**Product**
A cordless, tracked robot that cleans the floor, walls and waterline of private pools.

**Who needs it and why**
- Owners of pools up to 6 × 20 m and 2.5 m deep, who want no cable in the water.
- We sell online and ship by parcel. Damage in transit and units that can't be repaired eat the margin.

**Cleaning**
- Travel at 10 m/min or more.
- Water flow of 18 m³/h or more; dirt over 0.2 mm stays in.
- Room for 2.8 litres of dirt, 1.5 kg wet, emptied without tools.
- 3 hours at full power on one charge, drawing 110 W at most.

**Size, mass and handling**
- At most 550 × 440 × 300 mm and 13.5 kg.
- Pulled out of the pool by hand, full of water: 200 N.

**Environment and safety**
- IP68 at 2.5 m, in chlorinated or salted water and in the sun.
- No opening wider than 8 mm may lead to a pump rotor, also with the dirt container out.

**Must work with**
- Our 25.2 V lithium-ion system and its charger: 29.4 V, 2.5 A.

**Shipping and returns**
- Ships with its battery inside, and can't start in the carton.
- Survives a 0.6 m drop in its carton.
- A workshop can change battery and motors with hand tools, without breaking a joint.

**Volume and cost**
- 40,000 a year.
- Shop price about €900; works cost €250 at most.

**Maker**
- An injection moulder with hand assembly.
- Its moulds have straight-moving slides, but no unscrewing or collapsing cores. It has no plastics welder.

# The design

**What the water asks**

At 2.5 m the water presses with 0.025 N/mm². On a dry compartment of 144 × 198 mm that is about 700 N on the lid.

Lifting sets the second case. 200 N is the weight of 20 kg: a 12 kg robot with 8 kg of water and dirt.

On a wall nothing holds the robot but what it makes itself, so it must weigh little in water and press itself on.

**Flooded hull, one dry box**

A dry hull loses at once. The lower body alone, 350 × 275 × 120 mm, displaces 11.5 litres. With the hood, and the basket flooded, it comes to about 14 litres, so a 13.5 kg robot would float. The hull therefore floods, and only battery, electronics and motors stay dry.

Separate cans for three motors and a battery would need four closures and sealed leads between them. One box needs one main O-ring, and the motor leads never leave it.

The box could lie under the basket. But its top is at 143 mm, and a 163 mm basket on it reaches 306 mm before it has a lid; the limit is 300. A flatter basket would fit, but the dirt would have to climb round the box to reach it. So the basket stands in front and the box behind, with the pump above the box. Length grows to 496 mm, which the brief allows.

**Staying on the wall**

The pump draws water through the basket and throws it upward, so the reaction presses the tracks on. At 22 m³/h, 0.0061 m³/s leaves through about 3,200 mm² of open grille at 1.9 m/s: 1,000 × 0.0061 × 1.9 = 12 N. A jet out of the tail would push the robot along, but not onto the wall.

Five foam floats leave about 6 N of weight in the water, an estimate. Tracks and brush together then need a friction of about 0.5. One float lies under the lid, high up, so that a sinking robot turns upright. Two stamped 316 plates are the ballast under the floor.

The impeller has a 36 mm radius and 1 mm of tip clearance. It should take 0.21 N m at 3,000 rpm and the seals 0.02, against a motor rated at 0.25. Those 8% rest on an estimate, so the margin stays open: if the measured torque is higher, the pump must turn slower, as the 110 W leave no room for a stronger motor.

**Three motors, not four**

Each track has a gearmotor of 70 rpm and 1.2 N m. A 15-tooth pinion on a 45-tooth wheel hub brings this to 23 rpm, rated at 3 N m after losses. At the belt's 83 mm radius that gives 12 m/min and 36 N per track. At the 6 N m peak a pinion tooth carries 6,000 / 33.75 = 178 N. Over 14 mm of face at module 1.5 that is about 30 MPa, against a strength of about 130 for glass-filled PBT. Fatigue is to be tested.

A brush motor would add a fourth motor, plate and gland with two more shaft seals, and the cost aim rules it out. Instead each idler drives its brush half through two 15-tooth gears. The brush turns three times as fast as the wheel and the same way, so the fins sweep dirt back to the inlet. They reach 0.7 mm below the tracks and bow.

Driver and idler are one acetal moulding, four to a robot. Bushes are HDPE; nylon would swell in the water.

The TPU track is moulded 8 mm short and needs no tensioner. It should keep about 30 N in each run, or 21 once the stubs have given. At 36 N of pull the slack run then still holds 3 N. TPU relaxes, so even those 3 N may go. At the peak, 72 N, the run goes loose, and whether teeth then jump must be tried; if so, the track must be moulded shorter.

**Keeping water from the motors**

All three motors have the same plate and the same gland. The plate is stamped from 3.42 mm aluminium 5052 and anodised; its rim stands in the water and carries heat away. The gland, in PBT-GF30, holds two 8 × 16 × 5 lip seals on the motor's own 316 shaft. Its spigot sits in the same plate hole as the motor's pilot, which centres the seals.

The box is flame-retardant PC-ABS with 4 mm walls. With no welder in the shop it closes with sixteen screws on a 3.5 mm cord, squeezed 22%, and so it also opens for repair. Ribs under the lid stiffen it against the 700 N, because the pump hangs from it and the impeller has only 1 mm to spare; how far it still bends has to be calculated.

**Energy, and being off in the carton**

The charger's 29.4 V means seven cells in series. Three in parallel, at 3.5 Ah each, store 265 Wh and last 2.4 hours at 110 W. Four store 353 Wh and last 3.2, so the pack has 28 cells. Foam pads and a screwed tray clamp its 1.6 kg for the drop.

A magnetic cap pushed in under the floor opens a reed switch in the box. The switch is normally closed and feeds the logic supply's enable, so the cap or a broken lead turns everything off. No switch shaft passes the wall.

**Emptying the basket**

The PP basket hangs under the lid and lifts out with it. Six panels of 180 micrometre mesh are moulded in. A door at its foot drops open, and a silicone lip closes the gap round it. The lid's catch hangs on two tongues of the deck, so that the robot can also be lifted by the grip; that is to be tested.

At the nose a PP-GF30 bar stands in front of a slot 130 mm wide. When the robot hangs from it the tail is lowest, and two flaps there drain the hull.

**What the moulds ask**

At 40,000 a year nearly everything is injection moulded. The outer covers are ASA for the sun, the hidden chassis ABS. Straight slides form the chassis's axle stubs. Tapping screws replace moulded threads. Front deck, hood and handle each sit in one round seat and three slots that point at it, which take up shrinkage. Flaps, lips and brush sheets are pressed rubber; floats are foam expanded in moulds.

**Cables and order of assembly**

Four M8 sockets on the box lid serve the display, two side sensors and the charging port. No cable crosses a moving joint.

Motors, plates and glands are built as units and slid into the box and its lid from outside. The closed box, with impeller and ducts, goes into the chassis. Bottom cover, front floats, hood, deck and handle follow, then brush, gears, wheels, tracks and side panels. The four leads are plugged in through the basket's bay, then the basket goes in, and last the magnetic cap.

**Check against the brief**

- Size: met, 496 × 395 × 265 mm. Mass: met, 12.0 kg.
- Speed: met, 12 m/min. With 250 mm of brush that covers a floor of 6 × 20 m in 40 minutes at best.
- Flow: 22 m³/h expected, to be tested.
- Floor, walls and waterline: to be tested. With a basket full of sand, missed: 1.5 kg of wet sand adds about 7 N in water, so the robot then stays on the floor. Foam against those 7 N would float the empty robot, which weighs only 6 N there. Before release the buyer must say whether the walls may wait until a full basket has been emptied, since a no would change floats and pump.
- Dirt: room met, about 3.1 litres. The mesh is 180 micrometres, but the door's lip overlaps the basket's wall by only 0.25 mm, and mouldings of this length can vary by as much. The lip must become wider; whether it then holds back all dirt over 0.2 mm is to be tested. The 1.5 kg put about 5 N on the door's buckle, and no tool is needed.
- Power: missed by calculation. The motors' 4.4 A at 25.2 V make 111 W and the logic adds 2, so the controller must slow the pump a little. The 110 W are then to be tested.
- Run time: not shown. At 110 W a new battery gives 3.2 hours by calculation, which a discharge test must confirm. One that has lost a tenth of its capacity gives 2.9; the buyer must say whether it too must last 3, which would take a larger pack.
- IP68, the resistance to pool water and sun, and the 200 N pull: to be tested.
- Openings: met. The outlet has 6.4 mm at most and the louvres toward the basket's bay 6.0. Behind the pump, deep in the hull, stand six guard bars with gaps of 6.5 mm at most; five over the same height would leave up to 8.7. The flow is to be tested with all six.
- Charger: met, seven cells at 4.2 V.
- Off in the carton: met by the circuit. That the cap stays in, and the drop itself, are to be tested.
- Parcel with the battery inside: open. Above 100 Wh it is dangerous goods, UN 3481, so the pack must pass the UN 38.3 tests and a carrier must agree to take it.
- Repair: met, with screws, O-rings and clips that can be released. A new battery or motor means taking off tracks and wheels and lifting the box out, which is the price of a single dry box.
- Cost: not costed; parts and assembly must be priced against the €250 before release. The common motor plate and gland, the common wheel and the brush without a motor serve it.

design.py (build123d, millimetres) builds the pieces and their assembly, and ends with product, the parts list, where each made piece names the folder of its shop programs. Its other words: bodies: what moves as one, the first standing still; joins: how the copies of a body hold; joints: a tree, each at 0 in the pose drawn; after: joints that move first; holds_by: the pair that keeps a setting, or hand, or load; stops: copies that meet at the end of a range; couples: gears, screws, belts and cables; rolls: how it runs on the floor; cables: drawn only; order: each copy with the way it comes from, and how far; show: about six seconds of the product at work; comes_out: pulls right out; along: threaded on before the wire is fixed; in_place: wound, tied or threaded where it sits; limbs: a latch, tab or flap that bends as part of its piece; yearly: how many are made in a year; spec: the ratings, loads, sizes and flows of such a product; drives: what moves each axis; tools: tool points with their payload. Part 1 of 4:

FILE: design.py
"""Cordless tracked pool cleaner: two track drives, a split brush, a mesh basket and an axial pump. It drives toward -x."""
import functools
from math import acos, asin, atan2, cos, degrees, hypot, pi, radians, sin, sqrt, tan

from build123d import *


WALL = 3  # covers
FRAME_WALL = 3.5  # chassis
DRAFT, RIB_DRAFT = 1, 0.6
SHUT_OFF = 3  # the lean of an opening's edge where a mould's halves shut on each other
SEAM_GAP = 0.5
PILOT = {2.9: 2.3, 3.5: 2.8, 4.2: 3.3}  # holes for tapping screws
CLEAR = {2.9: 3.2, 3: 3.4, 3.5: 3.9, 4: 4.5, 4.2: 4.6}

# Tracks and wheels. Sizes that end in _Y are measured from the middle plane, to either side.
AXLE_X, AXLE_Z = 159, 88.5
TRACK_Y, TRACK_W = 146, 42
BELT_R, BELT_T = 83, 3
LUG_L, LUG_H = 8.6, 4
TOOTH_ROOT, TOOTH_TIP, TOOTH_H = 6.4, 4.2, 6
TRACK_TEETH, WHEEL_TEETH = 91, 41
TRACK_SHORT = 8  # the track's free length is so much less than its way round wheels and rail
TRACK_RISE, RAIL_X = 5, 92  # the upper run rides on the side panel's rail
LOWER_RAIL_X, RAIL_T, RAIL_R, RAIL_RAMP = 87, 2.6, 45, 25  # the rails' ends curve away from the teeth
WHEEL_STEP = 360 / WHEEL_TEETH
IDLER_TURN, DRIVER_TURN = -90 + 17 * WHEEL_STEP, -90 + 5 * WHEEL_STEP
WHEEL_Y, WEB_Y, WEB_T = 143.5, 166, 3
RIM_R, RIM_T, WHEEL_BORE = 75, 2.4, 32
STUB_D, STUB_Y, STUB_BOSS_Y, SEAT_Y, HUB_Y = 26, 180, 157, 143, 182
COVER_R, COVER_DISH_R, COVER_Y, COVER_FACE_Y, COVER_RIM_Y = 81, 73, 188.5, 194, 197
STAR = [(71, 0), (57.3, -18), (27.8, -118)]  # radius and angle of an arm's tip, shoulder and root
INNER_STAR = [(38.5, -13), (31.5, -27.5), (15, -135)]
STAR_T, INNER_STAR_T = 2.5, 1
STAR_STUDS = [(58, -10), (20, -5)]
HOOK_R, HOOK_TURN, HOOK_W, HOOK_T, BARB, BARB_RAMP = 46, -10.5, 12, 2.8, 0.8, 30

# Gears
MODULE, HUB_TEETH, PINION_TEETH, TOOTH_THINNING = 1.5, 45, 15, 0.05  # with their draft, the teeth have 0.5 to 0.65 of backlash
DRIVE_RELIEF = 0.3  # the track draws the wheel toward the pinion, so the roots of both lie this much deeper
GEAR_Y, GEAR_W, GEAR_PIN_D, GEAR_PIN_Y = 146.5, 14, 10, 156
MESH = MODULE * (HUB_TEETH + PINION_TEETH) / 2
MOTOR_X = AXLE_X - MESH

# Brush
BRUSH_X, BRUSH_Z, BRUSH_R = -194.5, 53, 53.7  # the fins reach past the tracks, so floor and wall bow their blades: about 4 N, what a robot so light in water can spare
FINS, FIN_ROOT, FIN_WAIST, FIN_TIP, FIN_BLADE = 28, 6, 1.6, 0.8, 10
CORE_R, CORE_T, CORE_FILLET, SHEET_T, BRUSH_Y, BRUSH_L = 33, 3.4, 1, 2.5, 7.5, 125
JOURNAL_D, HEX_AF = 16, 10
SLOT_FLOOR, SLOT_W, BEAD_W, BEAD_H, CORE_RIB_W = 26, 5.4, 11, 3, 17.6  # the core's T-slot
BRUSH_OFF = hypot(BRUSH_X + AXLE_X, BRUSH_Z - AXLE_Z)
BETWEEN_TURN = atan2(BRUSH_Z - AXLE_Z, BRUSH_X + AXLE_X) - acos((MESH**2 + BRUSH_OFF**2 - (MODULE * PINION_TEETH) ** 2) / (2 * MESH * BRUSH_OFF))
BETWEEN_X, BETWEEN_Z = -AXLE_X + MESH * cos(BETWEEN_TURN), AXLE_Z + MESH * sin(BETWEEN_TURN)

# Side panel, trim and sensor window, as x and z
PANEL_Y, PANEL_TOP, PANEL_BOTTOM, PANEL_ARC = 194.5, 169.5, 9.5, 83.5
PANEL_CORNERS = [(113, PANEL_BOTTOM), (117, 15.5), (120, 163), (114, PANEL_TOP)]
TRIM_T, LAND = 2.5, 1  # trim and inserts have a straight land under their bevels
TRIM_UPPER = [(-16, PANEL_TOP), (-3, 167), (9, 161), (36, 143), (66, 121), (77.5, 107)]
TRIM_LOWER = [(75, 30), (65, 53), (47, 80), (28, 103), (13, 116), (1, 120.5), (-13, 122)]
TRIM_STUDS = [(-80, 143), (-45, 156), (-10, 132), (36, 120), (70, 62), (90, 27)]
SCOOP_SILL, SCOOP_DEPTH, SCOOP_CROWN = 17.5, 14, 1040
SENSOR_X, SENSOR_Z, SENSOR_L, SENSOR_H = -49, 130.5, 31, 15
SENSOR_FACE_Y, SENSOR_BOARD_Y, SENSOR_FOOT_Y, SENSOR_SCREW, SENSOR_WALL, BAFFLE_X = 196, 190, 181.5, 21, 1.4, -2
SENSOR_HOLE_X, SENSOR_HOLE_D = 23, 11  # in the chassis, for the lead's plug
PANEL_POSTS, PANEL_CLIPS = [(-55, 60), (23, 75)], [(-32, 42), (23, 116)]

# Hood. Each row is a ring round it, from the rim up: the nose's x and z and how round it is, the half width,
# the shoulder crease's x and y and its blend
HOOD = [
    (-113.7, 136, 0.1, 128, 217, 116, 7, 221, 136),
    (-113.5, 149, 0.11, 126, 212, 114, 7, 219, 154),
    (-113.3, 159, 0.12, 123.5, 195, 111, 7, 206, 171),
    (-113.1, 167, 0.13, 120.5, 166, 107.5, 7, 187.5, 185),
    (-112.9, 174, 0.14, 117.5, 140, 104.5, 7, 168, 199),
    (-112.8, 181, 0.15, 114.5, 117, 102, 9, 154.5, 212),
    (-112.7, 188, 0.16, 111, 104, 97, 16, 151, 227),
    (-112.5, 195, 0.17, 107.5, 110, 91, 24, 154.5, 241),
    (-112.3, 203, 0.19, 104, 126, 85, 26, 161, 253.5),
    (-111.5, 208.5, 0.2, 102, 124, 82, 26, 158, 257.5),
    (-109.5, 214, 0.21, 100, 115, 80, 25, 146, 259.7),
    (-104.5, 222, 0.22, 96.5, 95, 78, 23, 120, 262.3),
    (-94, 231, 0.23, 91, 68, 75, 21, 88, 264.3),
    (-78, 241.5, 0.24, 80, 40, 66, 18, 55, 265),
    (-58, 250.8, 0.25, 58, 13, 48, 12, 22, 264.9),
    (-38, 257.3, 0.25, 26, -6, 21, 5, -2, 263.6),
]
SEAM_X, SEAM_Z, SEAM_LEAN, CAP_RISE = 41.7, 232.4, 16.5, 10.4  # where lid, cap and rear hood meet
CAP_TAIL = (161, SEAM_Z + (161 - SEAM_X) * tan(radians(CAP_RISE)))
RIM_Z, DECK_Z, DECK_Y, DECK_EDGE = 140, 170, 141, 10
TAIL_X, DECK_FRONT = 225, -163
GRIP_FLOOR, GRIP_END, GRIP_BEAK, GRIP_HEEL = 222, 20, (-112.5, 234), -104.5
GRIP_ROWS = [(-116, 232.3, 34), (-95, 242.7, 37), (-70, 252.6, 40), (-45, 259.2, 42), (-20, 263.4, 43.5), (3, 265, 44.5), (26, 265.2, 45)]  # x, crown, half width
GRIP_SCREWS, GRIP_CHAMFER = [(x, y) for x in (-70, -28) for y in (-25, 25)], 0.8
CATCH_X, CATCH_LOW, CATCH_HIGH, CATCH_W = -116.5, 172, 196, 44
CATCH_LEAF_X, CATCH_LEAF_T, CATCH_ROOT_Z, CATCH_SCREWS = -103, 1.8, 210, [(-84, -17), (-84, 17)]
TONGUE_Y, TONGUE_W, TONGUE_L, CATCH_GAP = 14.2, 7.4, 2.6, 0.4  # the deck's two tongues in the catch's windows
LID_GATE, LID_GATE_W = (10, 119), 8  # under the lid's rim
GRILLE_RINGS, GRILLE_VANES = (8, 21.5, 35, 48.5, 62), 6  # gaps of 5.4 at most round the rings, and a hole of 6.4 in the middle, keep a child's finger out
CAP_SCREWS, SHELF_Z = [(x, side * y) for x, y in ((60, 74), (106, 68)) for side in (-1, 1)], 222
PORT_X, PORT_Y, PORT_Z = 176, 64, 172
DISPLAY_X, DISPLAY_L, DISPLAY_W, DISPLAY_FOOT, DISPLAY_BOARD_Z = -139, 110, 32, 152, 160
DISPLAY_WALL, KEY_Y, DISPLAY_CABLE_Z = 2, 19, 145
HAND_X, HAND_W, HANDLE_FOOT = -202, 130, (-238, 111)

# Chassis
FLOOR_Z, NOSE_X, CHEEK_R = 20, -135, 78
LEDGE_Y, DECK_SCREWS_X, HOOD_SCREWS_X, HANDLE_SCREWS_X = 130.5, (-118, -2), (48, 194), (-174, -192)
BOSS_SEAT_D, BOSS_SEAT_DEPTH, SLOT_TRAVEL, SCALLOP_R = 8.3, 0.8, 2, 6  # for the covers' bosses and screws
INLET_X, INLET_L, INLET_W = -50, 32, 136
SOLE_Z, SOLE_FRONT, SOLE_REAR, SOLE_Y, SCRAPER_X = 12, -102, 56, 116, -22
SOLE_SCREWS = [(x, y) for x in (-84, 2, 42) for y in (-104, 104)]
HOLDER_SCREWS_X = (-124, -111)
DRAIN_Z, DRAIN_Y, DRAIN_L, DRAIN_W = 79, 33, 42, 60
MAGNET_X, MAGNET_Y, MAGNET_CAP_D, MAGNET_SEAT, MAGNET_SOCKET = 128, 82, 16, 3.4, 7.5
REED_X = MAGNET_X - 7  # a reed switch is dead to a pole that faces its middle
GUIDES_X, FLOAT_Z, FLOAT_Y, FLOAT_TOP, BOX_FLOAT_Z, BOX_FLOAT_L = (-70, -20), 52, 108, 160, 29, 106
BRACE_X, BRACE_Y, BRACE_TOP, BRACE_R, BRACE_DRAIN = MOTOR_X + BOX_FLOAT_L / 2 + 1, 121, 120, 5, 4  # the box rib behind each drive wheel's stub
LID_FLOAT_X, LID_FLOAT_L, LID_FLOAT_W = -19, 84, 174
BALLAST_T, BALLAST_X, BALLAST_PLATES = 2.28, 19.5, 2

# Basket
BASKET_X, BASKET_L, BASKET_W, BASKET_R, BASKET_FOOT, BASKET_TOP, BASKET_WALL = -33, 126, 188, 18, 29, 192, 2.2
DOOR_Z, DOOR_PIN_X, DOOR_PIN_Z, CHIMNEY_TOP = 35, 4, 33, 62
BUCKLE_W, BUCKLE_T, BUCKLE_FLARE, DOOR_BARB_Z, DOOR_BARB_W, DOOR_BARB = 18, 2.4, 3.2, 54, 8, 2.6
MESH_T, MESH_H, MESH_R, MESH_Z, END_MESH_W, END_MESH_Y, SIDE_MESH_W = 0.5, 138, 3, 115, 58, 45, 86

# Sealed box. Its sizes are the room's, at the rim.
BOX_X, BOX_L, BOX_W, BOX_R, BOX_WALL = 128, 144, 198, 12, 4
BOX_FOOT, BOX_RIM, BOX_TOP = 24.5, 132, 143
BOX_FLANGE, BOX_SEAL, BOX_CORD = 18, 4.8, 3.5
BOX_SCREWS = [(x, y) for x in (MOTOR_X - 32, MOTOR_X + 32, 188) for y in (-112.5, 112.5)] + [(x, 43 * k) for x in (42.5, 213.5) for k in range(-2, 3)]
BOX_FEET = [(x, y) for x in (70, 186) for y in (-84, 84)]
LID_SOCKETS = {"left sensor": (75, -84), "display": (100, -72), "right sensor": (75, 84), "charger": (100, 72)}
LID_SOCKET_D, LID_SOCKET_TOP, LID_SOCKET_BACK, LEAD_PLUG_L, VALVE = 10, 9, 13, 30, (160, -76)
ELECTRODES = [(182, y) for y in (-16, 16)]
CELL_D = 18.6  # the largest 18650, with its share of the sleeve
PACK_L, PACK_W, PACK_H, PACK_Z = 7.5 * CELL_D, 138, 35.6, 30
TRAY_FOOT, TRAY_Z, TRAY_SCREWS = 39, 67, [(x, y) for x in (90, 166) for y in (-80, 80)]
TRAY_ROOM = PACK_W + 3.8  # between the feet of its leaning legs
BOARD_X, BOARD_Z, BOARD_L, BOARD_W, BOARD_T = 168, 78, 56, 140, 1.6
SOCKETS = {"left drive": (-21, -36), "pump": (-22.5, 0), "right drive": (-21, 36), "battery": (21, -42), "electrodes": (22, -16), "reed": (22, 16), "charger": (21, 42),
           "left sensor": (-10, -64), "display": (7, -64), "right sensor": (-10, 64)}
DISPLAY_LEAD, SENSOR_LEAD, LEAD_D = (0, -45), (8, 0), 4
BOARD_HOLES = [(x, y) for x in (-23, 23) for y in (-60, 60)]

# Motor units. Each motor, with its plate and gland, goes into the box from outside; places along it count from the motor's face.
DRIVE_Y, PUMP_X, PUMP_Z = 124, 105, 176
MOTOR_D, GEARMOTOR_L, PUMP_MOTOR_L, END_CAP_D, END_CAP_L = 42, 86, 100, 30, 8
MOTOR_PILOT, MOTOR_PILOT_H, MOTOR_CIRCLE = 25, 2, 35  # motor face: pilot 25, four M4 on 35
SHAFT_D, SHAFT_TIP_D, SHAFT_FLAT, SEAL_LAND_TO, FLAT_FROM, SHAFT_END = 8, 7, 2.5, 17.5, 19.5, 30  # the flats lie below the seals' lips
PLATE_W, PLATE_R, PLATE_T = 60, 8, 3.42
SEAT_D, SEAT_CORD, SEAT_RECESS = 51.6, 2.5, 1.95  # O-ring 42 x 2.5
GLAND_D, GLAND_CIRCLE, GLAND_EAR_T, GLAND_RING, GLAND_CORD, GLAND_GROOVE, SEALS_AT = 53.6, 61, 3.5, 46, 2, 1.55, 8  # O-ring 46 x 2

# Pump. Its pieces are drawn about its axis.
IMPELLER_R, TIP_GAP, BLADES, BLADE_SWEEP, BLADE_RISE, BLADE_Z, INFLOW_R = 36, 1, 3, 84, 10.4, 10, 45  # 22 cubic metres an hour at 3000 rpm take 0.21 N m, and the seals 0.02
DUCT_FOOT, DUCT_TOP, DUCT_SCREW_Y, GUIDE_SCREWS_Z, RING_SCREWS_Z, DUCT_FOOT_X = 200, 246, 50, (214, 238), (160, 188), 21
GUARD_Z, GUARD_PITCH, GUARD_BARS = 150, 8.6, 6  # gaps of 6.5 at most, also under the ring


SIDES = (-1, 1)
UP, DOWN, AHEAD, BACK, OUT, IN = (0, 0, 1), (0, 0, -1), (-1, 0, 0), (1, 0, 0), (0, -1, 0), (0, 1, 0)  # OUT and IN as on the left side


# ---------------------------------------------------------------- features that many pieces share


def slope(angle):
    return tan(radians(angle))


def polar(r, angle):
    return r * cos(radians(angle)), r * sin(radians(angle))


def block(x0, x1, y0, y1, z0, z1):
    return Solid.make_box(abs(x1 - x0), abs(y1 - y0), abs(z1 - z0), Plane((min(x0, x1), min(y0, y1), min(z0, z1))))


def peg(at, way, d, length, draft=DRAFT):
    """A boss or a core pin: d across at its root, and narrower along its way."""
    plane = Plane(at, z_dir=way)
    return Solid.make_cone(d / 2, d / 2 - length * slope(draft), length, plane) if draft else Solid.make_cylinder(d / 2, length, plane)


def pilot(at, way, screw, depth):
    """The hole for a tapping screw, with its lead-in."""
    return peg(at, way, PILOT[screw] + 0.1, depth, RIB_DRAFT).fuse(peg(at, way, PILOT[screw] + 1, 0.8, 35))


def frame(plane, length, width, r, lift=0):
    wire = Wire.make_rect(length, width)
    return plane.offset(lift) * (wire.fillet_2d(r, wire.vertices()) if r else wire)


def pad(at, way, length, width, height, r=0, draft=DRAFT, along=None):
    """A drafted rib, pocket or box: length x width at its root, the length along x (along y if its way is x)."""
    plane, less = Plane(at, x_dir=along or (IN if way[0] else BACK), z_dir=way), 2 * height * slope(draft)
    return Solid.make_loft([frame(plane, length, width, r), frame(plane, length - less, width - less, r and r - less / 2, height)], True)


def both_ways(at, way, length, width, height):
    """A pad to each side of a parting, to give a piece its draft."""
    return pad(at, way, length, width, height, draft=RIB_DRAFT).fuse(pad(at, tuple(-v for v in way), length, width, height, draft=RIB_DRAFT))


def both_sides(*solids):
    return [*solids, *(s.mirror(Plane.XZ) for s in solids)]


def around(count, *solids, start=0):
    return [s.rotate(Axis.Z, start + 360 * k / count) for k in range(count) for s in solids]


def spun(*outline):
    """A body of revolution about z, from (radius, z) corners."""
    return Solid.revolve(Face(Wire.make_polygon([(r, 0, z) for r, z in outline])), 360, Axis.Z)


def beyond(plane, gap=0):
    """All that lies on the side that the plane faces."""
    return pad(plane.offset(gap).origin, tuple(plane.z_dir), 900, 900, 500, draft=0, along=IN)


def cut(*solids):
    add(list(solids), mode=Mode.SUBTRACT)


def join(*solids):
    add(list(solids))


def rounded(body, r, pick):
    """The body with a radius on the edges that pick chooses by their middles."""
    return body.fillet(r, [edge for edge in body.edges() if pick(edge @ 0.5)])


def on_skin(body, point):
    return body.shell().distance_to(point) < 0.01


def corners(sketch, *places):
    """The sketch's corners at these places."""
    return [sketch.vertices().sort_by_distance((*place, 0))[0] for place in places]


def gear(teeth, z0, z1, relief=0):
    """Involute teeth, 20 degrees, with a tooth along +x. They are full at z0 and thinner toward z1, for draft."""
    pitch_r = MODULE * teeth / 2
    base, root, tip = pitch_r * cos(radians(20)), pitch_r - 1.25 * MODULE - relief, pitch_r + MODULE
    involute = lambda r: tan(acos(min(base / r, 1))) - acos(min(base / r, 1))

    def outline(z, less):
        half = lambda r: degrees((MODULE * pi / 2 - TOOTH_THINNING) / (2 * pitch_r) + involute(pitch_r) - involute(r) - 1.1 * less / r)
        flank = [(r - less * (r in (root, tip)), half(r)) for r in (root, pitch_r - 0.5 * MODULE, pitch_r, pitch_r + 0.5 * MODULE, tip)]
        edges, foot = [], 1.5 + 2 * relief / MODULE
        for k in range(teeth):
            at = lambda r, a: (*polar(r, 360 * k / teeth + a), z)
            rising, falling = [at(r, -a) for r, a in flank], [at(r, a) for r, a in flank[::-1]]
            edges += [Edge.make_spline(rising, parameters=[0, foot, foot + 1, foot + 2, foot + 3]), Edge.make_line(rising[-1], falling[0])]
            edges += [Edge.make_spline(falling, parameters=[0, 1, 2, 3, foot + 3]), Edge.make_line(falling[-1], at(flank[0][0], 360 / teeth - flank[0][1]))]
        return Wire(edges)

    return Solid.make_loft([outline(z0, 0), outline(z1, abs(z1 - z0) * slope(0.75))], True)


def shaft_seat(mouth, floor):
    """The seat for a shaft's end, along z, with its lead-in and two flats; it is snug at its floor."""
    seat = peg((0, 0, floor), DOWN, SHAFT_TIP_D + 0.03, floor - mouth, -RIB_DRAFT).intersect(pad((0, 0, floor), DOWN, 2 * SHAFT_FLAT + 0.03, 2 * SHAFT_D, floor - mouth, draft=-RIB_DRAFT)).solid()
    return seat.fuse(peg((0, 0, mouth), UP, SHAFT_TIP_D + 1, 1.2, 25))


def hexagon(across, z0, z1, draft=0):
    """So wide across its flats at z0, and narrower toward z1."""
    outline = lambda z, width: Wire.make_polygon([(*polar(width / sqrt(3), 60 * k), z) for k in range(6)])
    return Solid.make_loft([outline(z0, across), outline(z1, across - 2 * abs(z1 - z0) * slope(draft))], True)


def prism(outline, y0, y1):
    """An outline of (x, z) corners, from y0 to y1."""
    return Solid.extrude(Face(Wire.make_polygon([(x, y0, z) for x, z in outline])), (0, y1 - y0, 0))


def gusset(at, run, rise, thick):
    """A three-cornered rib that stands at its high end and runs out toward +x."""
    return pad((at[0] + run / 2, *at[1:]), UP, run, thick, rise).intersect(Pos(at) * prism([(-1, 0), (run, 0), (run, 0.5), (0, rise), (-1, rise)], -thick, thick)).solid()


def stud(x, y, z, grip, staked):
    """A stud under a trim piece, with its heat-staked head or as moulded."""
    d, head_d, head_h = 3.1, 5, 1
    if staked:
        return peg((x, y, z), DOWN, d, grip).fuse(peg((x, y, z - grip), DOWN, head_d, head_h, 0))
    return peg((x, y, z), DOWN, d, grip + head_h * (head_d / (d - 0.15)) ** 2)


# ---------------------------------------------------------------- the skin of hood and deck


def eased(rows, steps):
    """The rows with more between them, on curves that never overshoot."""
    rates = [[b - a for a, b in zip(p, q)] for p, q in zip(rows, rows[1:])]
    slopes = [rates[0], *([2 * a * b / (a + b) if a * b > 0 else 0 for a, b in zip(p, q)] for p, q in zip(rates, rates[1:])), rates[-1]]
    blend = lambda t, a, b, p, q: (1 + 2 * t) * (1 - t) ** 2 * a + t * (1 - t) ** 2 * p + t * t * (3 - 2 * t) * b + t * t * (t - 1) * q
    return [[blend(i / steps, *v) for v in zip(rows[k], rows[k + 1], slopes[k], slopes[k + 1])] for k in range(len(rates)) for i in range(steps)] + [rows[-1]]


def ring_poles(nose_x, nose_z, corner, half, crease_x, crease_y, blend, tail_x, tail_z):
    """The control polygon of one of the hood's rings, from the nose round to the nose."""
    run = 0.41 * (tail_x - nose_x)
    widest, crease, stern = Vector(nose_x + run, half), Vector(crease_x, crease_y), Vector(tail_x, 0.42 * crease_y)
    side = [Vector(nose_x, (0.58 - corner) * half), Vector(nose_x + corner * run, (0.99 - 0.9 * corner) * half), Vector(nose_x + (0.38 + corner) * run, (1 - corner / 10) * half), widest]
    side += [crease + (widest - crease).normalized() * blend, crease, crease + (stern - crease).normalized() * blend, stern]
    plan = [Vector(nose_x, 0), *side, Vector(tail_x, 0), *(Vector(p.X, -p.Y) for p in side[::-1])]
    return [Vector(p.X, p.Y, nose_z + (tail_z - nose_z) * (p.X - nose_x) / (tail_x - nose_x)) for p in plan]


@functools.cache
def hood(inset=0):
    """The hood as one smooth body, or the room that lies so far inside it."""
    net = [ring_poles(*row) for row in eased(HOOD, 2)]
    rings = []
    for k, ring in enumerate(net):
        below, above, poles = net[max(k - 1, 0)], net[min(k + 1, len(net) - 1)], []
        for i, p in enumerate(ring):
            a, b = ((above[i] - below[i]).cross(leg).normalized() for leg in (p - ring[i - 1], ring[(i + 1) % len(ring)] - p))
            poles.append(p - (a + b) * (inset / (1 + a.dot(b))))
        if k == 0:
            poles = [Vector(p.X, p.Y, ring[0].Z - inset) for p in poles]
        if k == len(net) - 1:
            poles = [p - (ring[0] - ring[9]).cross(Vector(OUT)).normalized() * inset for p in ring]
        rings.append(Wire([Edge.make_bspline(poles[-1:] + poles[:-1], range(len(poles) + 1), 3, periodic=True)]))
    return Solid.make_loft(rings)


@functools.cache
def deck(inset=0):
    """The low body between the tracks, from the handle to the tail, or the room that lies so far inside it."""
    top, r, foot, tail = DECK_Z - inset, DECK_Z - AXLE_Z - inset, 100 - inset, TAIL_X - inset
    bend = Vector(AXLE_X, AXLE_Z) + polar(r, 64)
    corner = (tail, bend.Y - (tail - bend.X) * slope(26))
    with BuildPart() as body:
        with BuildSketch(Plane.XZ) as side:
            with BuildLine():
                front = RadiusArc((-AXLE_X - sqrt(r**2 - (foot - AXLE_Z) ** 2), foot), (-AXLE_X, top), r)
                Line(front @ 1, (AXLE_X, top))
                RadiusArc((AXLE_X, top), bend, r)
                Polyline(bend, corner, (tail + 1, foot), front @ 0)
            make_face()
            fillet(side.vertices().sort_by_distance(corner)[0], 12 - inset)
        extrude(amount=DECK_Y - inset, both=True)
        draft(body.faces().filter_by(Axis.Y), Plane.XY.offset(RIM_Z), DRAFT)
        fillet([e for e in body.edges() if abs(e.center().Y) > 100 and e.center().Z > foot + 1], DECK_EDGE - inset)
    return body.part.solid()


SEAM = Plane((SEAM_X, 0, SEAM_Z), x_dir=IN, z_dir=(cos(radians(SEAM_LEAN)), 0, -sin(radians(SEAM_LEAN))))  # faces the tail
CAP_SEAM = Plane((SEAM_X, 0, SEAM_Z), x_dir=IN, z_dir=(-sin(radians(CAP_RISE)), 0, cos(radians(CAP_RISE))))  # faces up


# ---------------------------------------------------------------- hood, deck and handle


@functools.cache
def grip_body(inset=0):
    """The raised band along the lid."""
    sections = []
    for x, crown, half in eased(GRIP_ROWS, 2):
        top, w, foot = crown - inset * hypot(1, max(-x - 10, 0) / 210), half - inset, GRIP_FLOOR - 6 - inset
        side = [(w, foot), (w - 0.012 * (crown - 10 - foot), crown - 10), (w - 0.012 * (crown - 2 - foot), top - 1.6), (w - 7 + inset, top - 1), (w / 2.5, top)]
        arch = Edge.make_bspline([(x, y, z) for y, z in side] + [(x, -y, z) for y, z in side[::-1]], [0, 0, *range(9), 8, 8], 2)
        sections.append(Wire([arch, Edge.make_line(arch @ 1, arch @ 0)]))
    return Solid.make_loft(sections)


def grip_pocket(more=0):
    """The lid's recess for the grip."""
    side = [(x, half + 0.3 + more) for x, _, half in GRIP_ROWS if x < GRIP_END]
    side = [(side[0][0] - 10, side[0][1] - 1.5), *side[1:], (GRIP_END + 0.4 + more, GRIP_ROWS[-1][2] + 0.2 + more)]
    plan = lambda z, d: Wire.make_polygon([(x + d * (x > GRIP_END), y + d, z) for x, y in side] + [(x + d * (x > GRIP_END), -y - d, z) for x, y in side[::-1]])
    pocket = Solid.make_loft([plan(GRIP_FLOOR - more, 0), plan(GRIP_FLOOR + 50, 50 * slope(RIB_DRAFT))], True)
    return rounded(pocket, WALL / 2 + more, lambda p: p.Z < GRIP_FLOOR + 0.1 and p.X > side[0][0] + 1)


def catch_notch():
    return pad((CATCH_X + 4, 0, CATCH_HIGH + 0.6), DOWN, 24, CATCH_W + 0.8, CATCH_HIGH + 1.6 - DECK_Z, draft=-SHUT_OFF)


def make_lid():
    with BuildPart() as lid:
        add(hood())
        cut(beyond(SEAM, -SEAM_GAP / 2), beyond(Plane((0, 0, DECK_Z), z_dir=DOWN)))
        pocket = grip_pocket(WALL)
        cut(rounded(hood(WALL).cut(pocket), WALL / 2, lambda p: p.Z > GRIP_FLOOR and on_skin(pocket, p) and on_skin(hood(WALL), p)))
        cut(grip_pocket())
        cut(catch_notch(), *(peg((x, y, GRIP_FLOOR + 1), DOWN, CLEAR[4.2], 6, 0) for x, y in GRIP_SCREWS))
    return lid.part


def make_lid_grip():
    """Open under its beak, for the fingers."""
    scoop_x, (beak_x, beak_z) = -88, GRIP_BEAK
    with BuildPart() as grip:
        add(grip_body())
        walls = [pad((x, 0, GRIP_FLOOR - 12), UP, thick, 120, 70, draft=-RIB_DRAFT) for x, thick in ((scoop_x, 1.6), (GRIP_END, 3.4))]
        bosses = [peg((x, y, GRIP_FLOOR - 12), UP, 7.6, 70, -RIB_DRAFT) for x, y in GRIP_SCREWS]
        cut(*grip_body(WALL).cut(*walls, *bosses).solids())
        cut(prism([(GRIP_HEEL, GRIP_FLOOR), (2 * beak_x - GRIP_HEEL, 2 * beak_z - GRIP_FLOOR), (-140, 250), (-140, 190), (60, 190), (60, 280),
                   (GRIP_END - 0.6, 280), (GRIP_END, GRIP_FLOOR)], -60, 60))
        foot = max(grip.faces().filter_by(Plane.XY), key=lambda face: face.area).outer_wire()
        chamfer([e for e in foot.edges() if e.center().X > GRIP_END - 0.1 or on_skin(grip_body(), e @ 0.5)], GRIP_CHAMFER)  # clears the radius in the lid's recess
        cut(*(pilot((x, y, GRIP_FLOOR), UP, 4.2, 25 if x < -50 else 34) for x, y in GRIP_SCREWS))
        cut(peg((GRIP_END - 4.5, 0, 250), UP, 2.4, 20, 0))  # lets the air out as it sinks
    return grip.part


CATCH_TOE, CATCH_HEEL = (CATCH_LEAF_X + 3.8, DECK_Z - 13.5), -79  # ends of the leaf's lead-in and of its foot


def make_lid_catch():
    """A leaf under the lid's nose: its button pushes its two windows off the deck's tongues. They bear in the leaf's own plane, so a pull on the grip doesn't bend it open."""
    back, ledge = CATCH_LEAF_X + CATCH_LEAF_T, DECK_Z - WALL - 0.3

    def button(inset):
        with BuildPart() as body:
            with BuildSketch(Plane.XZ):
                with BuildLine():
                    face = Spline((CATCH_X + 5.5 + inset, CATCH_HIGH - inset), (CATCH_X + inset, 187), (CATCH_X + 5 + inset, CATCH_LOW + inset))
                    Polyline(face @ 1, (back + inset, CATCH_LOW + inset - 0.25), (back + inset, CATCH_HIGH - inset + 0.25), face @ 0)
                make_face()
            extrude(amount=CATCH_W, both=True)
            add(pad((back + inset, 0, 184), AHEAD, CATCH_W - 2 * inset, 40, 30), mode=Mode.INTERSECT)
        return body.part.solid()

    with BuildPart() as catch:
        with BuildSketch(Plane.XZ) as section:
            Polygon((CATCH_LEAF_X, CATCH_ROOT_Z + 2.6), (CATCH_LEAF_X, ledge - 4), (CATCH_TOE[0] - 1, CATCH_TOE[1]), CATCH_TOE, (back, CATCH_TOE[1] + 4.5),
                    (back, CATCH_ROOT_Z - 0.19), (CATCH_HEEL, CATCH_ROOT_Z + 0.05), (CATCH_HEEL, CATCH_ROOT_Z + 2.3), align=None)
            fillet(corners(section, (back, CATCH_ROOT_Z)), 1.2)
        extrude(amount=CATCH_W, both=True)
        add(both_ways((back, 0, 185), BACK, CATCH_W - 0.2, 80, 30), mode=Mode.INTERSECT)
        join(button(0), *(pad((back, y, CATCH_ROOT_Z + 4.2), BACK, 1.9, 6, CATCH_HEEL - back, draft=RIB_DRAFT) for y in (-10, 0, 10)))  # ribs stiffen the foot
        fillet([e for e in catch.edges() if e.length > 20 and abs(e.center().Y) < 12 and abs(e.center().Z - CATCH_ROOT_Z - 2.45) < 0.05], 0.6)
        fillet([e for e in catch.edges().filter_by(Axis.Y) if abs(e.center().X - CATCH_LEAF_X) < 0.01 and DECK_Z < e.center().Z < CATCH_HIGH + 1], CATCH_LEAF_T / 2)
        cut(rounded(button(CATCH_LEAF_T), CATCH_LEAF_T / 2, lambda p: p.X < back), *(peg((x, y, CATCH_ROOT_Z - 1), UP, CLEAR[3.5], 5, 0) for x, y in CATCH_SCREWS))
        cut(*both_sides(block(CATCH_LEAF_X, back, TONGUE_Y - TONGUE_W / 2 - 0.7, TONGUE_Y + TONGUE_W / 2 + 0.7, ledge, DECK_Z + 0.6)))
    return catch.part


def shelf_top(x):
    """The shelf in the rear hood that the cap stands on grows thicker toward the tail, for draft."""
    return SHELF_Z + 2.2 + (x - 20) * slope(RIB_DRAFT)


def cap_core():
    """The hood's room at the cap's seam, drawn up with draft: the bulging tail is filled on the inside."""
    seam = hood(WALL).intersect(CAP_SEAM * Face.make_rect(600, 600)).face().outer_wire()
    half = [p for p in (seam @ (k / 60) for k in range(60)) if p.Y > 5 and p.X > 0]
    points = sorted(half + [Vector(p.X, -p.Y, p.Z) for p in half], key=lambda p: atan2(p.Y, p.X - SEAM_X))
    arches = [Edge.make_spline([CAP_SEAM.origin + (p - CAP_SEAM.origin) * size + (0, 0, rise) for p in points], parameters=range(len(points))) for rise, size in ((-1, 0.992), (40, 0.975))]
    return Solid.make_loft([Wire([arch, Edge.make_line(arch @ 1, arch @ 0)]) for arch in arches], True)


def make_top_cap():
    """Carries the pump's outlet; the grille's vanes take the swirl out of the jet."""
    bore, grille_top = 2 * (IMPELLER_R + TIP_GAP), 257.5
    foot = (PUMP_X, 0, DUCT_TOP + 0.5)
    with BuildPart() as cap:
        add(hood())
        feet = [(x, y, shelf_top(x + 3)) for x, y in CAP_SCREWS]
        bosses = [peg(p, UP, 7.2, 45, -RIB_DRAFT) for p in feet]
        join(pad((CAP_TAIL[0] - 1, 0, CAP_TAIL[1] - 1), UP, 2, 5, 2.7))  # land for the gate
        cut(beyond(SEAM.reverse(), -SEAM_GAP / 2), beyond(CAP_SEAM.reverse()))
        cut(hood(WALL).intersect(cap_core()).solid())
        join(*(b.intersect(hood(WALL / 2)).solid() for b in [*bosses, peg(foot, UP, bore + 5, 25, -DRAFT)]))
        fillet(cap.edges(Select.NEW).sort_by(SortBy.LENGTH)[-1], 1.2)  # round the outlet's root
        cut(peg(foot, UP, bore, 25, -DRAFT))
        rise, top = grille_top - foot[2], (0, 0, grille_top)
        hub, rim = GRILLE_RINGS[0] / 2, bore / 2 + 1.3
        vanes = around(GRILLE_VANES, pad(((hub + rim) / 2, 0, grille_top), DOWN, rim - hub, 1.5, rise, draft=-DRAFT))
        rings = [peg(top, DOWN, d + 1.6, rise, -DRAFT).cut(peg(top, DOWN, d - 1.6, rise)) for d in GRILLE_RINGS]
        join(*(Pos(PUMP_X, 0) * s for s in vanes + rings))
        cut(*(pilot(p, UP, 3.5, 29) for p in feet))
    return cap.part


def ledge_bosses(xs, wall):
    """Bosses that stand in the recesses of the chassis's ledges, and their holes."""
    places = [(x, side * LEDGE_Y, RIM_Z - BOSS_SEAT_DEPTH) for x in xs for side in SIDES]
    bosses = [peg(p, UP, 8, 35, -DRAFT).intersect(deck(wall / 2)).solid() for p in places]
    return bosses, [pilot(p, UP, 4.2, b.bounding_box().size.Z - 4.5) for p, b in zip(places, bosses)]


def make_rear_hood():
    bore = 2 * (IMPELLER_R + TIP_GAP)
    well = (PORT_X, PORT_Y, PORT_Z)
    with BuildPart() as shell:
        add(hood())
        add(deck())
        shelf = prism([(20, SHELF_Z), (170, SHELF_Z), (170, shelf_top(170)), (20, shelf_top(20))], -120, 120)
        shelf = shelf.cut(pad((60, 0, SHELF_Z - 1), UP, 124, 118, 6, 8), peg((PUMP_X, 0, SHELF_Z - 1), UP, bore + 9, 6))
        cut(*hood(WALL).fuse(deck(WALL)).cut(shelf, peg((PORT_X, PORT_Y, PORT_Z - WALL), UP, 29, 40, -DRAFT)).solids())
        cut(beyond(SEAM.reverse(), -SEAM_GAP / 2), beyond(CAP_SEAM, -0.3), beyond(Plane((0, 0, RIM_Z), z_dir=DOWN)))
        fillet([e for e in shell.edges() if SHELF_Z - 0.1 < (e @ 0.5).Z < SHELF_Z + 4 and e.length > 100 and on_skin(hood(WALL), e @ 0.5)], 1.2)
        fillet([e for e in shell.edges() if on_skin(deck(), e @ 0.5) and on_skin(hood(), e @ 0.5)], WALL / 2)  # behind the tracks
        bosses, holes = ledge_bosses(HOOD_SCREWS_X, WALL)
        tongue = pad((MOTOR_X, -DECK_Y + 1.6, RIM_Z + 1), DOWN, 23.4, 2.4, RIM_Z + 1 - AXLE_Z - 11.5, draft=RIB_DRAFT)  # shuts the chassis's slot over the drive shaft
        join(*bosses, *both_sides(tongue))
        cut(*holes, peg(well, UP, 24, 40, -DRAFT), peg(well, DOWN, 12.3, 4, 0), *(peg((x, y, SHELF_Z - 1), UP, CLEAR[3.5], 5, 0) for x, y in CAP_SCREWS))
        cut(peg((PORT_X, PORT_Y - 10.3, PORT_Z), DOWN, 2.4, 4, 0))  # drains the port's well
    return shell.part


def bay(more=0):
    """The deck's opening for the basket; it is open to the tail."""
    return pad((BASKET_X + 30, 0, DECK_Z + 1), DOWN, BASKET_L + 68 + 2 * more, BASKET_W + 8 + 2 * more, 23, BASKET_R + 6 + more)


def display_opening():
    return pad((DISPLAY_X, 0, DECK_Z - WALL), UP, DISPLAY_W + 0.4, DISPLAY_L + 0.4, WALL, 8.2)


def catch_room(more=0):
    """The bay's notch for the catch's leaf, under the tongues; with more, the wall round it."""
    return pad((CATCH_LEAF_X - CATCH_GAP + 5, 0, DECK_Z - WALL), DOWN, 10 + 2 * more, CATCH_W + 1.2 + 2 * more, 17 if more else 20, draft=RIB_DRAFT if more else -SHUT_OFF)


def make_front_deck():
    with BuildPart() as shell:
        add(deck())
        front = prism([(DECK_FRONT, 100), (DECK_FRONT + 1.2, 180), (-260, 180), (-260, 100)], -150, 150)
        cut(rounded(deck(WALL).cut(Pos(WALL, 0, -10) * front), WALL / 2, lambda p: p.X < DECK_FRONT + 2 * WALL and p.Z > RIM_Z))
        collar = bay(WALL).intersect(block(-200, 60, -150, 150, DECK_Z - 20, DECK_Z - 1)).solid()
        join(collar, catch_room(WALL + 0.5))
        fillet([e for e in shell.edges() if abs(e.center().Z - DECK_Z + WALL) < 0.01 and abs(e.center().Y) < FLOAT_Y and -110 < e.center().X < 60], WALL / 2)
        display = [peg((DISPLAY_X, side * (DISPLAY_L / 2 + 7), DECK_Z - 1), DOWN, 7.6, DECK_Z - 1 - DISPLAY_FOOT - WALL) for side in SIDES]
        float_ribs = [pad((x, -FLOAT_Y - 10, DECK_Z - 1), DOWN, 1.8, 36, DECK_Z - 1 - FLOAT_TOP) for x in GUIDES_X]
        float_ribs += [pad((x, -FLOAT_Y + 4.2, DECK_Z - 1), DOWN, 1.8, 8, DECK_Z - 2 - RIM_Z, draft=RIB_DRAFT) for x in GUIDES_X]  # these also shut the cable's groove
        bosses, holes = ledge_bosses(DECK_SCREWS_X, WALL)
        join(*display, *both_sides(*float_ribs), *bosses)
        cut(front, beyond(SEAM, -SEAM_GAP / 2), block(-260, 60, -150, 150, 90, RIM_Z).cut(*bosses).solid(), bay())
        edge, under = CATCH_LEAF_X - CATCH_GAP, DECK_Z - WALL
        cut(pad((edge + 5, 0, under), UP, 10, CATCH_W + 1.2, WALL, draft=-DRAFT), catch_room(), display_opening())
        tongue = [(edge - 1, under), (edge + TONGUE_L, under), (edge + TONGUE_L - 0.1, DECK_Z - 1), (edge + TONGUE_L - 0.7, DECK_Z), (edge - 1, DECK_Z)]
        join(*both_sides(prism(tongue, TONGUE_Y - TONGUE_W / 2, TONGUE_Y + TONGUE_W / 2)))
        cut(pad((*LID_GATE, DECK_Z), DOWN, LID_GATE_W + 4, 4, 0.8, 1.5))  # clears the vestige of the lid's gate
        cut(*holes, *(pilot((DISPLAY_X, side * (DISPLAY_L / 2 + 7), DISPLAY_FOOT + WALL), UP, 3.5, 13) for side in SIDES))
    return shell.part


def hand_slot(more=0):
    return pad((HAND_X + 40, 0, DECK_Z + 5), DOWN, 80 + 2 * more, HAND_W + 2 * more, 60, 16 + more, draft=2)


def under_handle(drop=0):
    """All that lies under the handle's lower edge."""
    return prism([(-100, RIM_Z - drop), (HAND_X, RIM_Z - drop), (HANDLE_FOOT[0], HANDLE_FOOT[1] - drop), (-260, HANDLE_FOOT[1] - drop), (-260, 60), (-100, 60)], -150, 150)


def make_handle():
    """The nose: a bar in front of a slot for the hand or the hook of a pool pole."""
    with BuildPart() as handle:
        add(deck())
        rear = prism([(DECK_FRONT + 0.7, 100), (DECK_FRONT - 0.5, 180), (260, 180), (260, 100)], -150, 150)
        ribs = [pad((-205, y, 100), UP, 80, 1.2, 75, draft=-RIB_DRAFT) for y in (-LEDGE_Y, -100, -45, -15, 15, 45, 100, LEDGE_Y)]
        ribs += both_sides(*(pad((x, 125, 100), UP, 1.2, 50, 75, draft=-RIB_DRAFT) for x in HANDLE_SCREWS_X))  # brace the bosses
        room = deck(FRAME_WALL).cut(Pos(-FRAME_WALL, 0) * rear, hand_slot(FRAME_WALL)).solid()
        room = rounded(room, 1.5, lambda p: p.Z > RIM_Z and (p.X > DECK_FRONT - FRAME_WALL - 1 or on_skin(hand_slot(FRAME_WALL), p)))
        cut(*room.cut(*ribs).solids())
        cut(rear, hand_slot(), under_handle())
        bosses, holes = ledge_bosses(HANDLE_SCREWS_X, FRAME_WALL)
        join(*bosses)
        cut(*holes)
    return handle.part


def make_potted_window(length, width, r, depth, board_at, screw_at, screw, wall):
    """A clear cup for a board, open at z = 0: the board lies on a step, and resin fills the rest."""
    with BuildPart() as cup:
        join(pad((0, 0, 0), UP, length, width, depth, r))
        with BuildSketch():
            SlotCenterToCenter(2 * screw_at, 9, rotation=0 if length > width else 90)
        extrude(amount=WALL)
        cut(pad((0, 0, 0), UP, length - 2 * wall, width - 2 * wall, board_at, r - wall))
        corner = max(r - wall - 1, 0.9)
        cut(rounded(pad((0, 0, 0), UP, length - 2 * wall - 2, width - 2 * wall - 2, depth - wall, corner), min(wall, corner) / 2, lambda p: p.Z > depth - wall - 0.1))
        cut(*around(2, peg((screw_at, 0, -1), UP, CLEAR[screw], 5, 0), start=0 if length > width else 90))
    return cup.part


def make_display_window():
    return make_potted_window(DISPLAY_W, DISPLAY_L, 8, DECK_Z - DISPLAY_FOOT, DISPLAY_BOARD_Z + BOARD_T - DISPLAY_FOOT, DISPLAY_L / 2 + 7, 3.5, DISPLAY_WALL)


def make_sensor_window():
    return make_potted_window(SENSOR_L, SENSOR_H, 2.2, SENSOR_FACE_Y - SENSOR_FOOT_Y, SENSOR_BOARD_Y - SENSOR_FOOT_Y, SENSOR_SCREW, 2.9, SENSOR_WALL)


def make_port_cover():
    with BuildPart() as cover:
        join(spun((0, 8.5), (8, 8.5), (9, 7.5), (9, 2), (5.8, 2), (5.8, 7), (0, 7)))
        join(pad((0, 0, 8), UP, 2, 12, 3.5, 0.8))  # pull tab
    return cover.part


# ---------------------------------------------------------------- side panels: x, y and z are the product's x, z and distance from the middle


def panel_outline(inset=0):
    with BuildSketch() as outline:
        Polygon(*PANEL_CORNERS, *((-x, z) for x, z in PANEL_CORNERS[::-1]), align=None)
        with Locations((-AXLE_X, AXLE_Z), (AXLE_X, AXLE_Z)):
            Circle(PANEL_ARC, mode=Mode.SUBTRACT)
        if inset:
            offset(amount=-inset, kind=Kind.INTERSECTION)
    return outline.sketch.face()


def scoop(more=0):
    """The hollow under the trim: a crowned floor that sinks toward the tail, with facets behind and below."""

    def level(z, back, sill):
        sweep = [Vector(x, y, z) - Vector(*polar(back, 20 + 70 * k / 6)) for k, (x, y) in enumerate(TRIM_LOWER)]
        sweep[0] = Vector(sweep[0].X, max(sweep[0].Y, sill + 2), z)
        corners = [sweep[-1], (-135, sweep[-1].Y, z), (-135, sill, z), (sweep[0].X + 0.7 * (sweep[0].Y - sill), sill, z), sweep[0]]
        return Wire([Edge.make_spline(sweep, parameters=[0, 25, 57, 87, 107, 120, 134]), *Wire.make_polygon(corners, close=False).edges()])

    top, low = level(PANEL_Y + 0.4, -1.2 * more, SCOOP_SILL - 0.4 - 1.4 * more), level(PANEL_Y - SCOOP_DEPTH - more, 7 - 0.6 * more, SCOOP_SILL + SCOOP_DEPTH - 0.4 * more)
    crown = Plane((-80, 122, PANEL_Y - 0.8 - SCOOP_CROWN), x_dir=DOWN, z_dir=(*polar(1, 33), 0)).offset(-250)
    return Solid.make_loft([top, low], True).cut(Solid.make_cylinder(SCOOP_CROWN - more, 500, crown)).solid()


def wall_y(z):
    """The outer face of the chassis's side wall."""
    return DECK_Y - (RIM_Z - z) * slope(DRAFT)


def panel_clip(x, z):
    """An arm that reaches through the chassis's wall; the upper clip's barb looks up, the lower one's down."""
    way, ledge = (1 if z > AXLE_Z else -1), wall_y(z) - FRAME_WALL - 0.15
    face = [(1.3, PANEL_Y - 1), (0, ledge), (BARB + 0.1, ledge), (BARB + 0.1, ledge - 0.6), (-0.8, ledge - 4)]
    section = lambda s, less: Wire.make_polygon([(x + s * way * 8, z + way * u, h) for u, h in [*((u - less, h) for u, h in face), (-1.7, ledge - 4), (-2.4, PANEL_Y - 1)]])
    arm = Solid.make_loft([section(-1, -0.1), section(1, 0.1)], True).intersect(pad((x, z, PANEL_Y - 1), DOWN, 13.4, 12, 70, draft=RIB_DRAFT)).solid()
    return arm.fuse(pad((x, z - way * 5, PANEL_Y - 1), DOWN, 2.2, 8, 34, draft=RIB_DRAFT))


def rail(half, face, way):
    """A runner for the track's teeth. Its face, at that height, looks up (way 1) or down, and curves back at both ends."""

    def outline(z, less):
        at = lambda s, r, turn: (s * (half + r * sin(radians(turn))), face + way * (r * cos(radians(turn)) - RAIL_R), z)
        outer, inner, end = RAIL_R - less, RAIL_R - RAIL_T + less, RAIL_RAMP - degrees(less / RAIL_R)
        edges = [Edge.make_line(at(-1, r, 0), at(1, r, 0)) for r in (outer, inner)]
        edges += [Edge.make_three_point_arc(at(s, r, 0), at(s, r, end / 2), at(s, r, end)) for s in SIDES for r in (outer, inner)]
        return Wire(edges + [Edge.make_line(at(s, outer, end), at(s, inner, end)) for s in SIDES])

    root = PANEL_Y - WALL + 1
    return Solid.make_loft([outline(root, 0), outline(TRACK_Y, (root - TRACK_Y) * slope(RIB_DRAFT))], True)


def handed(part, side):
    with BuildPart() as piece:
        add(part if side < 0 else part.mirror(Plane.XZ))
    return piece.part


def sensor_opening():
    return pad((SENSOR_X, SENSOR_Z, COVER_Y - 1), UP, SENSOR_L + 0.2, SENSOR_H + 0.2, PANEL_Y + 1 - COVER_Y, 2.3)

@functools.cache
def make_side_panel(side=-1):
    if side > 0:
        return handed(make_side_panel(), side)
    depth, back = PANEL_Y - COVER_Y, PANEL_Y - WALL
    with BuildPart() as panel:
        extrude(Pos(Z=COVER_Y) * panel_outline(), amount=depth, dir=UP, taper=DRAFT)
        room = extrude(Pos(Z=COVER_Y) * panel_outline(WALL), amount=depth - WALL, dir=UP, taper=DRAFT, mode=Mode.PRIVATE)
        cut(rounded(room, 1.2, lambda p: p.Z > back - 0.1 and p.Y > SCOOP_SILL))
        join(scoop(WALL).intersect(Solid.extrude(Pos(Z=PANEL_Y - 0.5) * panel_outline(1), (0, 0, -30))).solid())
        teeth = BELT_R - BELT_T / 2 - TOOTH_H
        rails = [rail(RAIL_X, AXLE_Z + teeth + TRACK_RISE, 1), rail(LOWER_RAIL_X, AXLE_Z - teeth + 0.2, -1)]
        ribs = [pad((x, PANEL_TOP - 9, back + 1), DOWN, 1.9, 14, 36, draft=RIB_DRAFT) for x in (-88, -28, 28, 88)]
        posts = [peg((x, z, back + 1), DOWN, 14, back + 1 - DECK_Y, RIB_DRAFT) for x, z in PANEL_POSTS]
        bosses = [peg((SENSOR_X + s * SENSOR_SCREW, SENSOR_Z, back + 1), DOWN, 6.2, back + 1 - SENSOR_FOOT_Y - WALL) for s in SIDES]
        join(*rails, *ribs, *posts, *bosses, *(panel_clip(x, z) for x, z in PANEL_CLIPS))
        cut(scoop(), *(peg((x, z, DECK_Y), UP, 10, back - DECK_Y, RIB_DRAFT).cut(scoop(WALL)).solid() for x, z in PANEL_POSTS))
        cut(sensor_opening(), *(peg((x, z, back - 0.5), UP, 3.2, 4, 0) for x, z in TRIM_STUDS))
        cut(*(pilot((SENSOR_X + s * SENSOR_SCREW, SENSOR_Z, SENSOR_FOOT_Y + WALL), UP, 2.9, 8.6) for s in SIDES))
    return panel.part


@functools.cache
def make_side_trim(side=-1, staked=True):
    if side > 0:
        return handed(make_side_trim(-1, staked), side)
    with BuildPart() as trim:
        with BuildSketch(Plane.XY.offset(PANEL_Y)):
            with BuildLine():
                lower = Spline(*TRIM_LOWER[::-1], tangents=((1, 0), (0.35, -0.95)))
                Polyline(lower @ 1, (PANEL_CORNERS[0][0] + 2, PANEL_BOTTOM), (120, PANEL_BOTTOM), (120, 100), TRIM_UPPER[-1])
                upper = Spline(*TRIM_UPPER[::-1], tangents=((-0.5, 0.85), (-1, 0)))
                Polyline(upper @ 1, (-130, PANEL_TOP), (-130, TRIM_LOWER[-1][1]), lower @ 0)
            make_face()
            add(panel_outline(0.3), mode=Mode.INTERSECT)
            with Locations((SENSOR_X, SENSOR_Z - 3)):
                RectangleRounded(SENSOR_L + 0.6, SENSOR_H + 6.6, 2, mode=Mode.SUBTRACT)
        extrude(amount=LAND)
        extrude(trim.faces().sort_by(Axis.Z)[-1], amount=TRIM_T - LAND, taper=30)
        join(*(stud(x, z, PANEL_Y, WALL, staked) for x, z in TRIM_STUDS))
    return trim.part


# ---------------------------------------------------------------- running gear: z is the distance from the middle plane


def track_path(more=0):
    """The belt's middle line about the point between the axles, from the middle of the upper run: over the rail's end, taut to the wheel, and round it."""
    r, top, bend = BELT_R + more, BELT_R + TRACK_RISE + more, RAIL_R + TOOTH_H + BELT_T / 2 + more
    axle = AXLE_X - TRACK_SHORT / 4
    fall = asin((bend - r) / hypot(axle - RAIL_X, bend - top)) - atan2(bend - top, axle - RAIL_X)
    leave, knee = (RAIL_X + bend * sin(fall), top - bend + bend * cos(fall)), (axle + r * sin(fall), r * cos(fall))
    half = [Edge.make_line((0, top), (RAIL_X, top)), Edge.make_tangent_arc((RAIL_X, top), (1, 0), leave), Edge.make_line(leave, knee),
            Edge.make_three_point_arc(knee, (axle + r, 0), (axle, -r)), Edge.make_line((axle, -r), (0, -r))]
    return Wire(half)


def make_track():
    """A lug outside over each gap between the teeth inside. It is drawn at its free length, so its ends lie in the wheels' teeth: stretched over them,
    TPU of 90 Shore A keeps about 30 N in each run."""
    path = track_path()
    pitch = 2 * path.length / TRACK_TEETH

    def places(start):
        planes = []
        for k in range(TRACK_TEETH // 2 + 1):
            s = min((k + start) * pitch / path.length, 1)
            p, t = path @ s, path % s
            planes += [Plane((w * p.X, p.Y, 0), x_dir=UP, z_dir=(-w * t.Y, t.X, 0)) for w in (SIDES if abs(p.X) > 1 else (1,))]
        return planes

    with BuildPart() as track:
        with BuildSketch():
            for more, mode in ((BELT_T / 2, Mode.ADD), (-BELT_T / 2, Mode.SUBTRACT)):
                half = track_path(more)
                add(Face(Wire([*half.edges(), *half.mirror(Plane.YZ).edges()])), mode=mode)
        extrude(amount=TRACK_W / 2, both=True)
        lug = pad((0, 0, BELT_T / 2 - 0.3), UP, TRACK_W, LUG_L, LUG_H + 0.3, draft=9)
        tooth = Solid.make_loft([frame(Plane.XY, TRACK_W, width, 0, z) for width, z in ((TOOTH_ROOT, -BELT_T / 2 + 0.1), (TOOTH_TIP, -BELT_T / 2 - TOOTH_H))], True)
        join(*(p * lug for p in places(0.5)), *(p * tooth for p in places(0)))
    return track.part


def make_wheel():
    """Drive wheel and idler are one moulding: a toothed rim for the track and a gear on the hub."""
    web_top, tip_r, gear_bore = WEB_Y + WEB_T, BELT_R - BELT_T / 2 - 0.1, 57 - 2 * DRIVE_RELIEF
    lean = lambda length: length * slope(RIB_DRAFT)
    inner_r, flange_top = RIM_R - RIM_T - 0.3, TRACK_Y - 0.3
    with BuildPart() as wheel:
        with BuildSketch(Plane.XZ) as section:
            Polygon((WHEEL_BORE / 2, TRACK_Y), (WHEEL_BORE / 2 + 2.6, TRACK_Y), (WHEEL_BORE / 2 + 2.9, WEB_Y), (inner_r, WEB_Y), (inner_r + lean(WEB_Y - WHEEL_Y), WHEEL_Y),
                    (tip_r, WHEEL_Y), (tip_r, flange_top), (RIM_R, flange_top), (RIM_R - lean(COVER_Y - flange_top), COVER_Y), (inner_r + lean(COVER_Y - web_top), COVER_Y),
                    (inner_r, web_top), (WHEEL_BORE / 2 + 2.8, web_top), (WHEEL_BORE / 2 + 2.5, HUB_Y), (WHEEL_BORE / 2 - lean(HUB_Y - TRACK_Y), HUB_Y), align=None)
            fillet(corners(section, (WHEEL_BORE / 2 + 3, WEB_Y), (WHEEL_BORE / 2 + 3, web_top)), WEB_T / 2)
        revolve(axis=Axis.Z)
        outline = lambda z, less: Wire.make_polygon([(RIM_R - 1.5, less - 2.3, z), (tip_r - 0.1 - less, less - 2, z), (tip_r - 0.1 - less, 2 - less, z), (RIM_R - 1.5, 2.3 - less, z)])
        join(*around(WHEEL_TEETH, Solid.make_loft([outline(flange_top, 0), outline(COVER_Y, lean(COVER_Y - flange_top))], True), start=WHEEL_STEP / 2))
        join(gear(HUB_TEETH, WEB_Y, TRACK_Y, DRIVE_RELIEF).cut(peg((0, 0, WEB_Y), DOWN, gear_bore, 25, -RIB_DRAFT)))
        join(*around(6, pad((45, 0, web_top), UP, 55, 2.2, 11), pad((23.6, 0, WEB_Y), DOWN, 11.6, 2.2, 17), start=HOOK_TURN + 30))
        cut(*around(3, pad((55, 0, WEB_Y - 1), UP, 22, 32, 5, 8), start=HOOK_TURN + 60), *around(3, pad((62, 0, WEB_Y - 1), UP, 10, 32, 5, 4), start=HOOK_TURN))
        cut(*around(3, pad((HOOK_R - 0.7, 0, WEB_Y - 1), UP, HOOK_T + 1.6, HOOK_W + 0.5, 5, draft=0), start=HOOK_TURN))
    return wheel.part


def make_wheel_bush():
    with BuildPart() as bush:
        join(peg((0, 0, SEAT_Y), UP, 39, TRACK_Y - 0.2 - SEAT_Y, 0), peg((0, 0, TRACK_Y - 0.2), UP, WHEEL_BORE - 0.25, HUB_Y + 0.5 - TRACK_Y, RIB_DRAFT))
        join(*around(2, pad((17.4, 0, SEAT_Y), DOWN, 3.6, 4.6, 1.9), start=90))  # lugs
        cut(peg((0, 0, SEAT_Y), UP, STUB_D + 0.15, 45, RIB_DRAFT), peg((0, 0, SEAT_Y), UP, STUB_D + 1.4, 0.8, 40))
    return bush.part


def make_wheel_disc():
    under = HUB_Y + 0.3
    with BuildPart() as disc:
        with BuildSketch(Plane.XZ) as section:
            Polygon((CLEAR[4.2] / 2, STUB_BOSS_Y), (9.2, STUB_BOSS_Y), (9.8, STUB_BOSS_Y + 0.8), (10.1, under), (19.5, under), (19.5, under + WALL),
                    (7.8, under + WALL), (7.4, STUB_BOSS_Y + 3), (CLEAR[4.2] / 2, STUB_BOSS_Y + 3), align=None)
            fillet(corners(section, (10.1, under), (7.4, STUB_BOSS_Y + 3)), 1.2)
        revolve(axis=Axis.Z)
        join(*around(2, pad((10.8, 0, under), DOWN, 3.2, 3, 5.5), start=90))  # keys
    return disc.part


def hook_windows():
    """The mould reaches the barbs through these; the insert's arms hide them."""
    edge = HOOK_R + HOOK_T / 2
    over_ramp = prism([(edge - 3, WEB_Y + 3 * slope(BARB_RAMP)), (edge + 5, WEB_Y - 5 * slope(BARB_RAMP)), (edge + 5, 200), (edge - 3, 200)], -HOOK_W, HOOK_W)
    return around(3, pad((edge + 1.2, 0, WEB_Y - 2), UP, 2.2, HOOK_W, COVER_FACE_Y + 3 - WEB_Y, draft=-SHUT_OFF).intersect(over_ramp).solid(), start=HOOK_TURN)


def star_studs():
    return [polar(r, a + 120 * k) for r, a in STAR_STUDS for k in range(3)]


def make_wheel_cover():
    """Its three barbs have ramps, so that it can be prised off to reach the wheel's screw."""
    wall, back, edge = 2.2, COVER_FACE_Y - 2.2, HOOK_R + HOOK_T / 2
    with BuildPart() as cover:
        with BuildSketch(Plane.XZ) as section:
            Polygon((0, back), (COVER_DISH_R + 0.5, back), (COVER_DISH_R + 3, COVER_RIM_Y - wall), (COVER_R - wall - 1, COVER_RIM_Y - wall), (COVER_R - wall, COVER_Y), (COVER_R, COVER_Y),
                    (COVER_R - 0.2, COVER_RIM_Y), (COVER_DISH_R + 2, COVER_RIM_Y), (COVER_DISH_R - 0.8, COVER_FACE_Y), (0, COVER_FACE_Y), align=None)
            fillet([v for v in section.vertices() if v.X > 1 and v.Y > COVER_FACE_Y - 0.1 and abs(v.Y - COVER_RIM_Y + wall) > 0.1], 2.6)
        revolve(axis=Axis.Z)
        join(peg((0, 0, back), DOWN, 2 * (RIM_R - RIM_T - 0.2), 7.5).cut(peg((0, 0, back), DOWN, 2 * (RIM_R - RIM_T - 1.8), 7.5, -DRAFT)))  # spigot
        tip, lean = WEB_Y - 3.8, (back - WEB_Y) * slope(SHUT_OFF)
        hook = [(edge - HOOK_T - 0.3 - lean, back + 1), (edge - HOOK_T + 0.1, tip), (edge - 0.8, tip), (edge + BARB + 0.1, WEB_Y - 1.1), (edge + BARB + 0.1, WEB_Y + 1), (edge, WEB_Y + 1), (edge, back + 1)]
        join(*around(3, prism(hook, -HOOK_W, HOOK_W).intersect(pad((HOOK_R, 0, back + 1), DOWN, 10, HOOK_W + 0.3, 35, draft=RIB_DRAFT)).solid(), start=HOOK_TURN))
        cut(*hook_windows(), *(peg((x, y, back - 1), UP, 3.2, 5, 0) for x, y in star_studs()))
    return cover.part


def make_wheel_insert(staked=True):
    with BuildPart() as star:
        for corners, z, height, bevel in ((STAR, COVER_FACE_Y, LAND, 0), (STAR, COVER_FACE_Y + LAND, STAR_T - LAND, 44), (INNER_STAR, COVER_FACE_Y + STAR_T, INNER_STAR_T, 30)):
            with BuildSketch(Plane.XY.offset(z)):
                Polygon(*[polar(r, a - 120 * k) for k in range(3) for r, a in corners][::-1], align=None)
            extrude(amount=height, taper=bevel)
        join(*(stud(x, y, COVER_FACE_Y, 2.2, staked) for x, y in star_studs()))
    return star.part
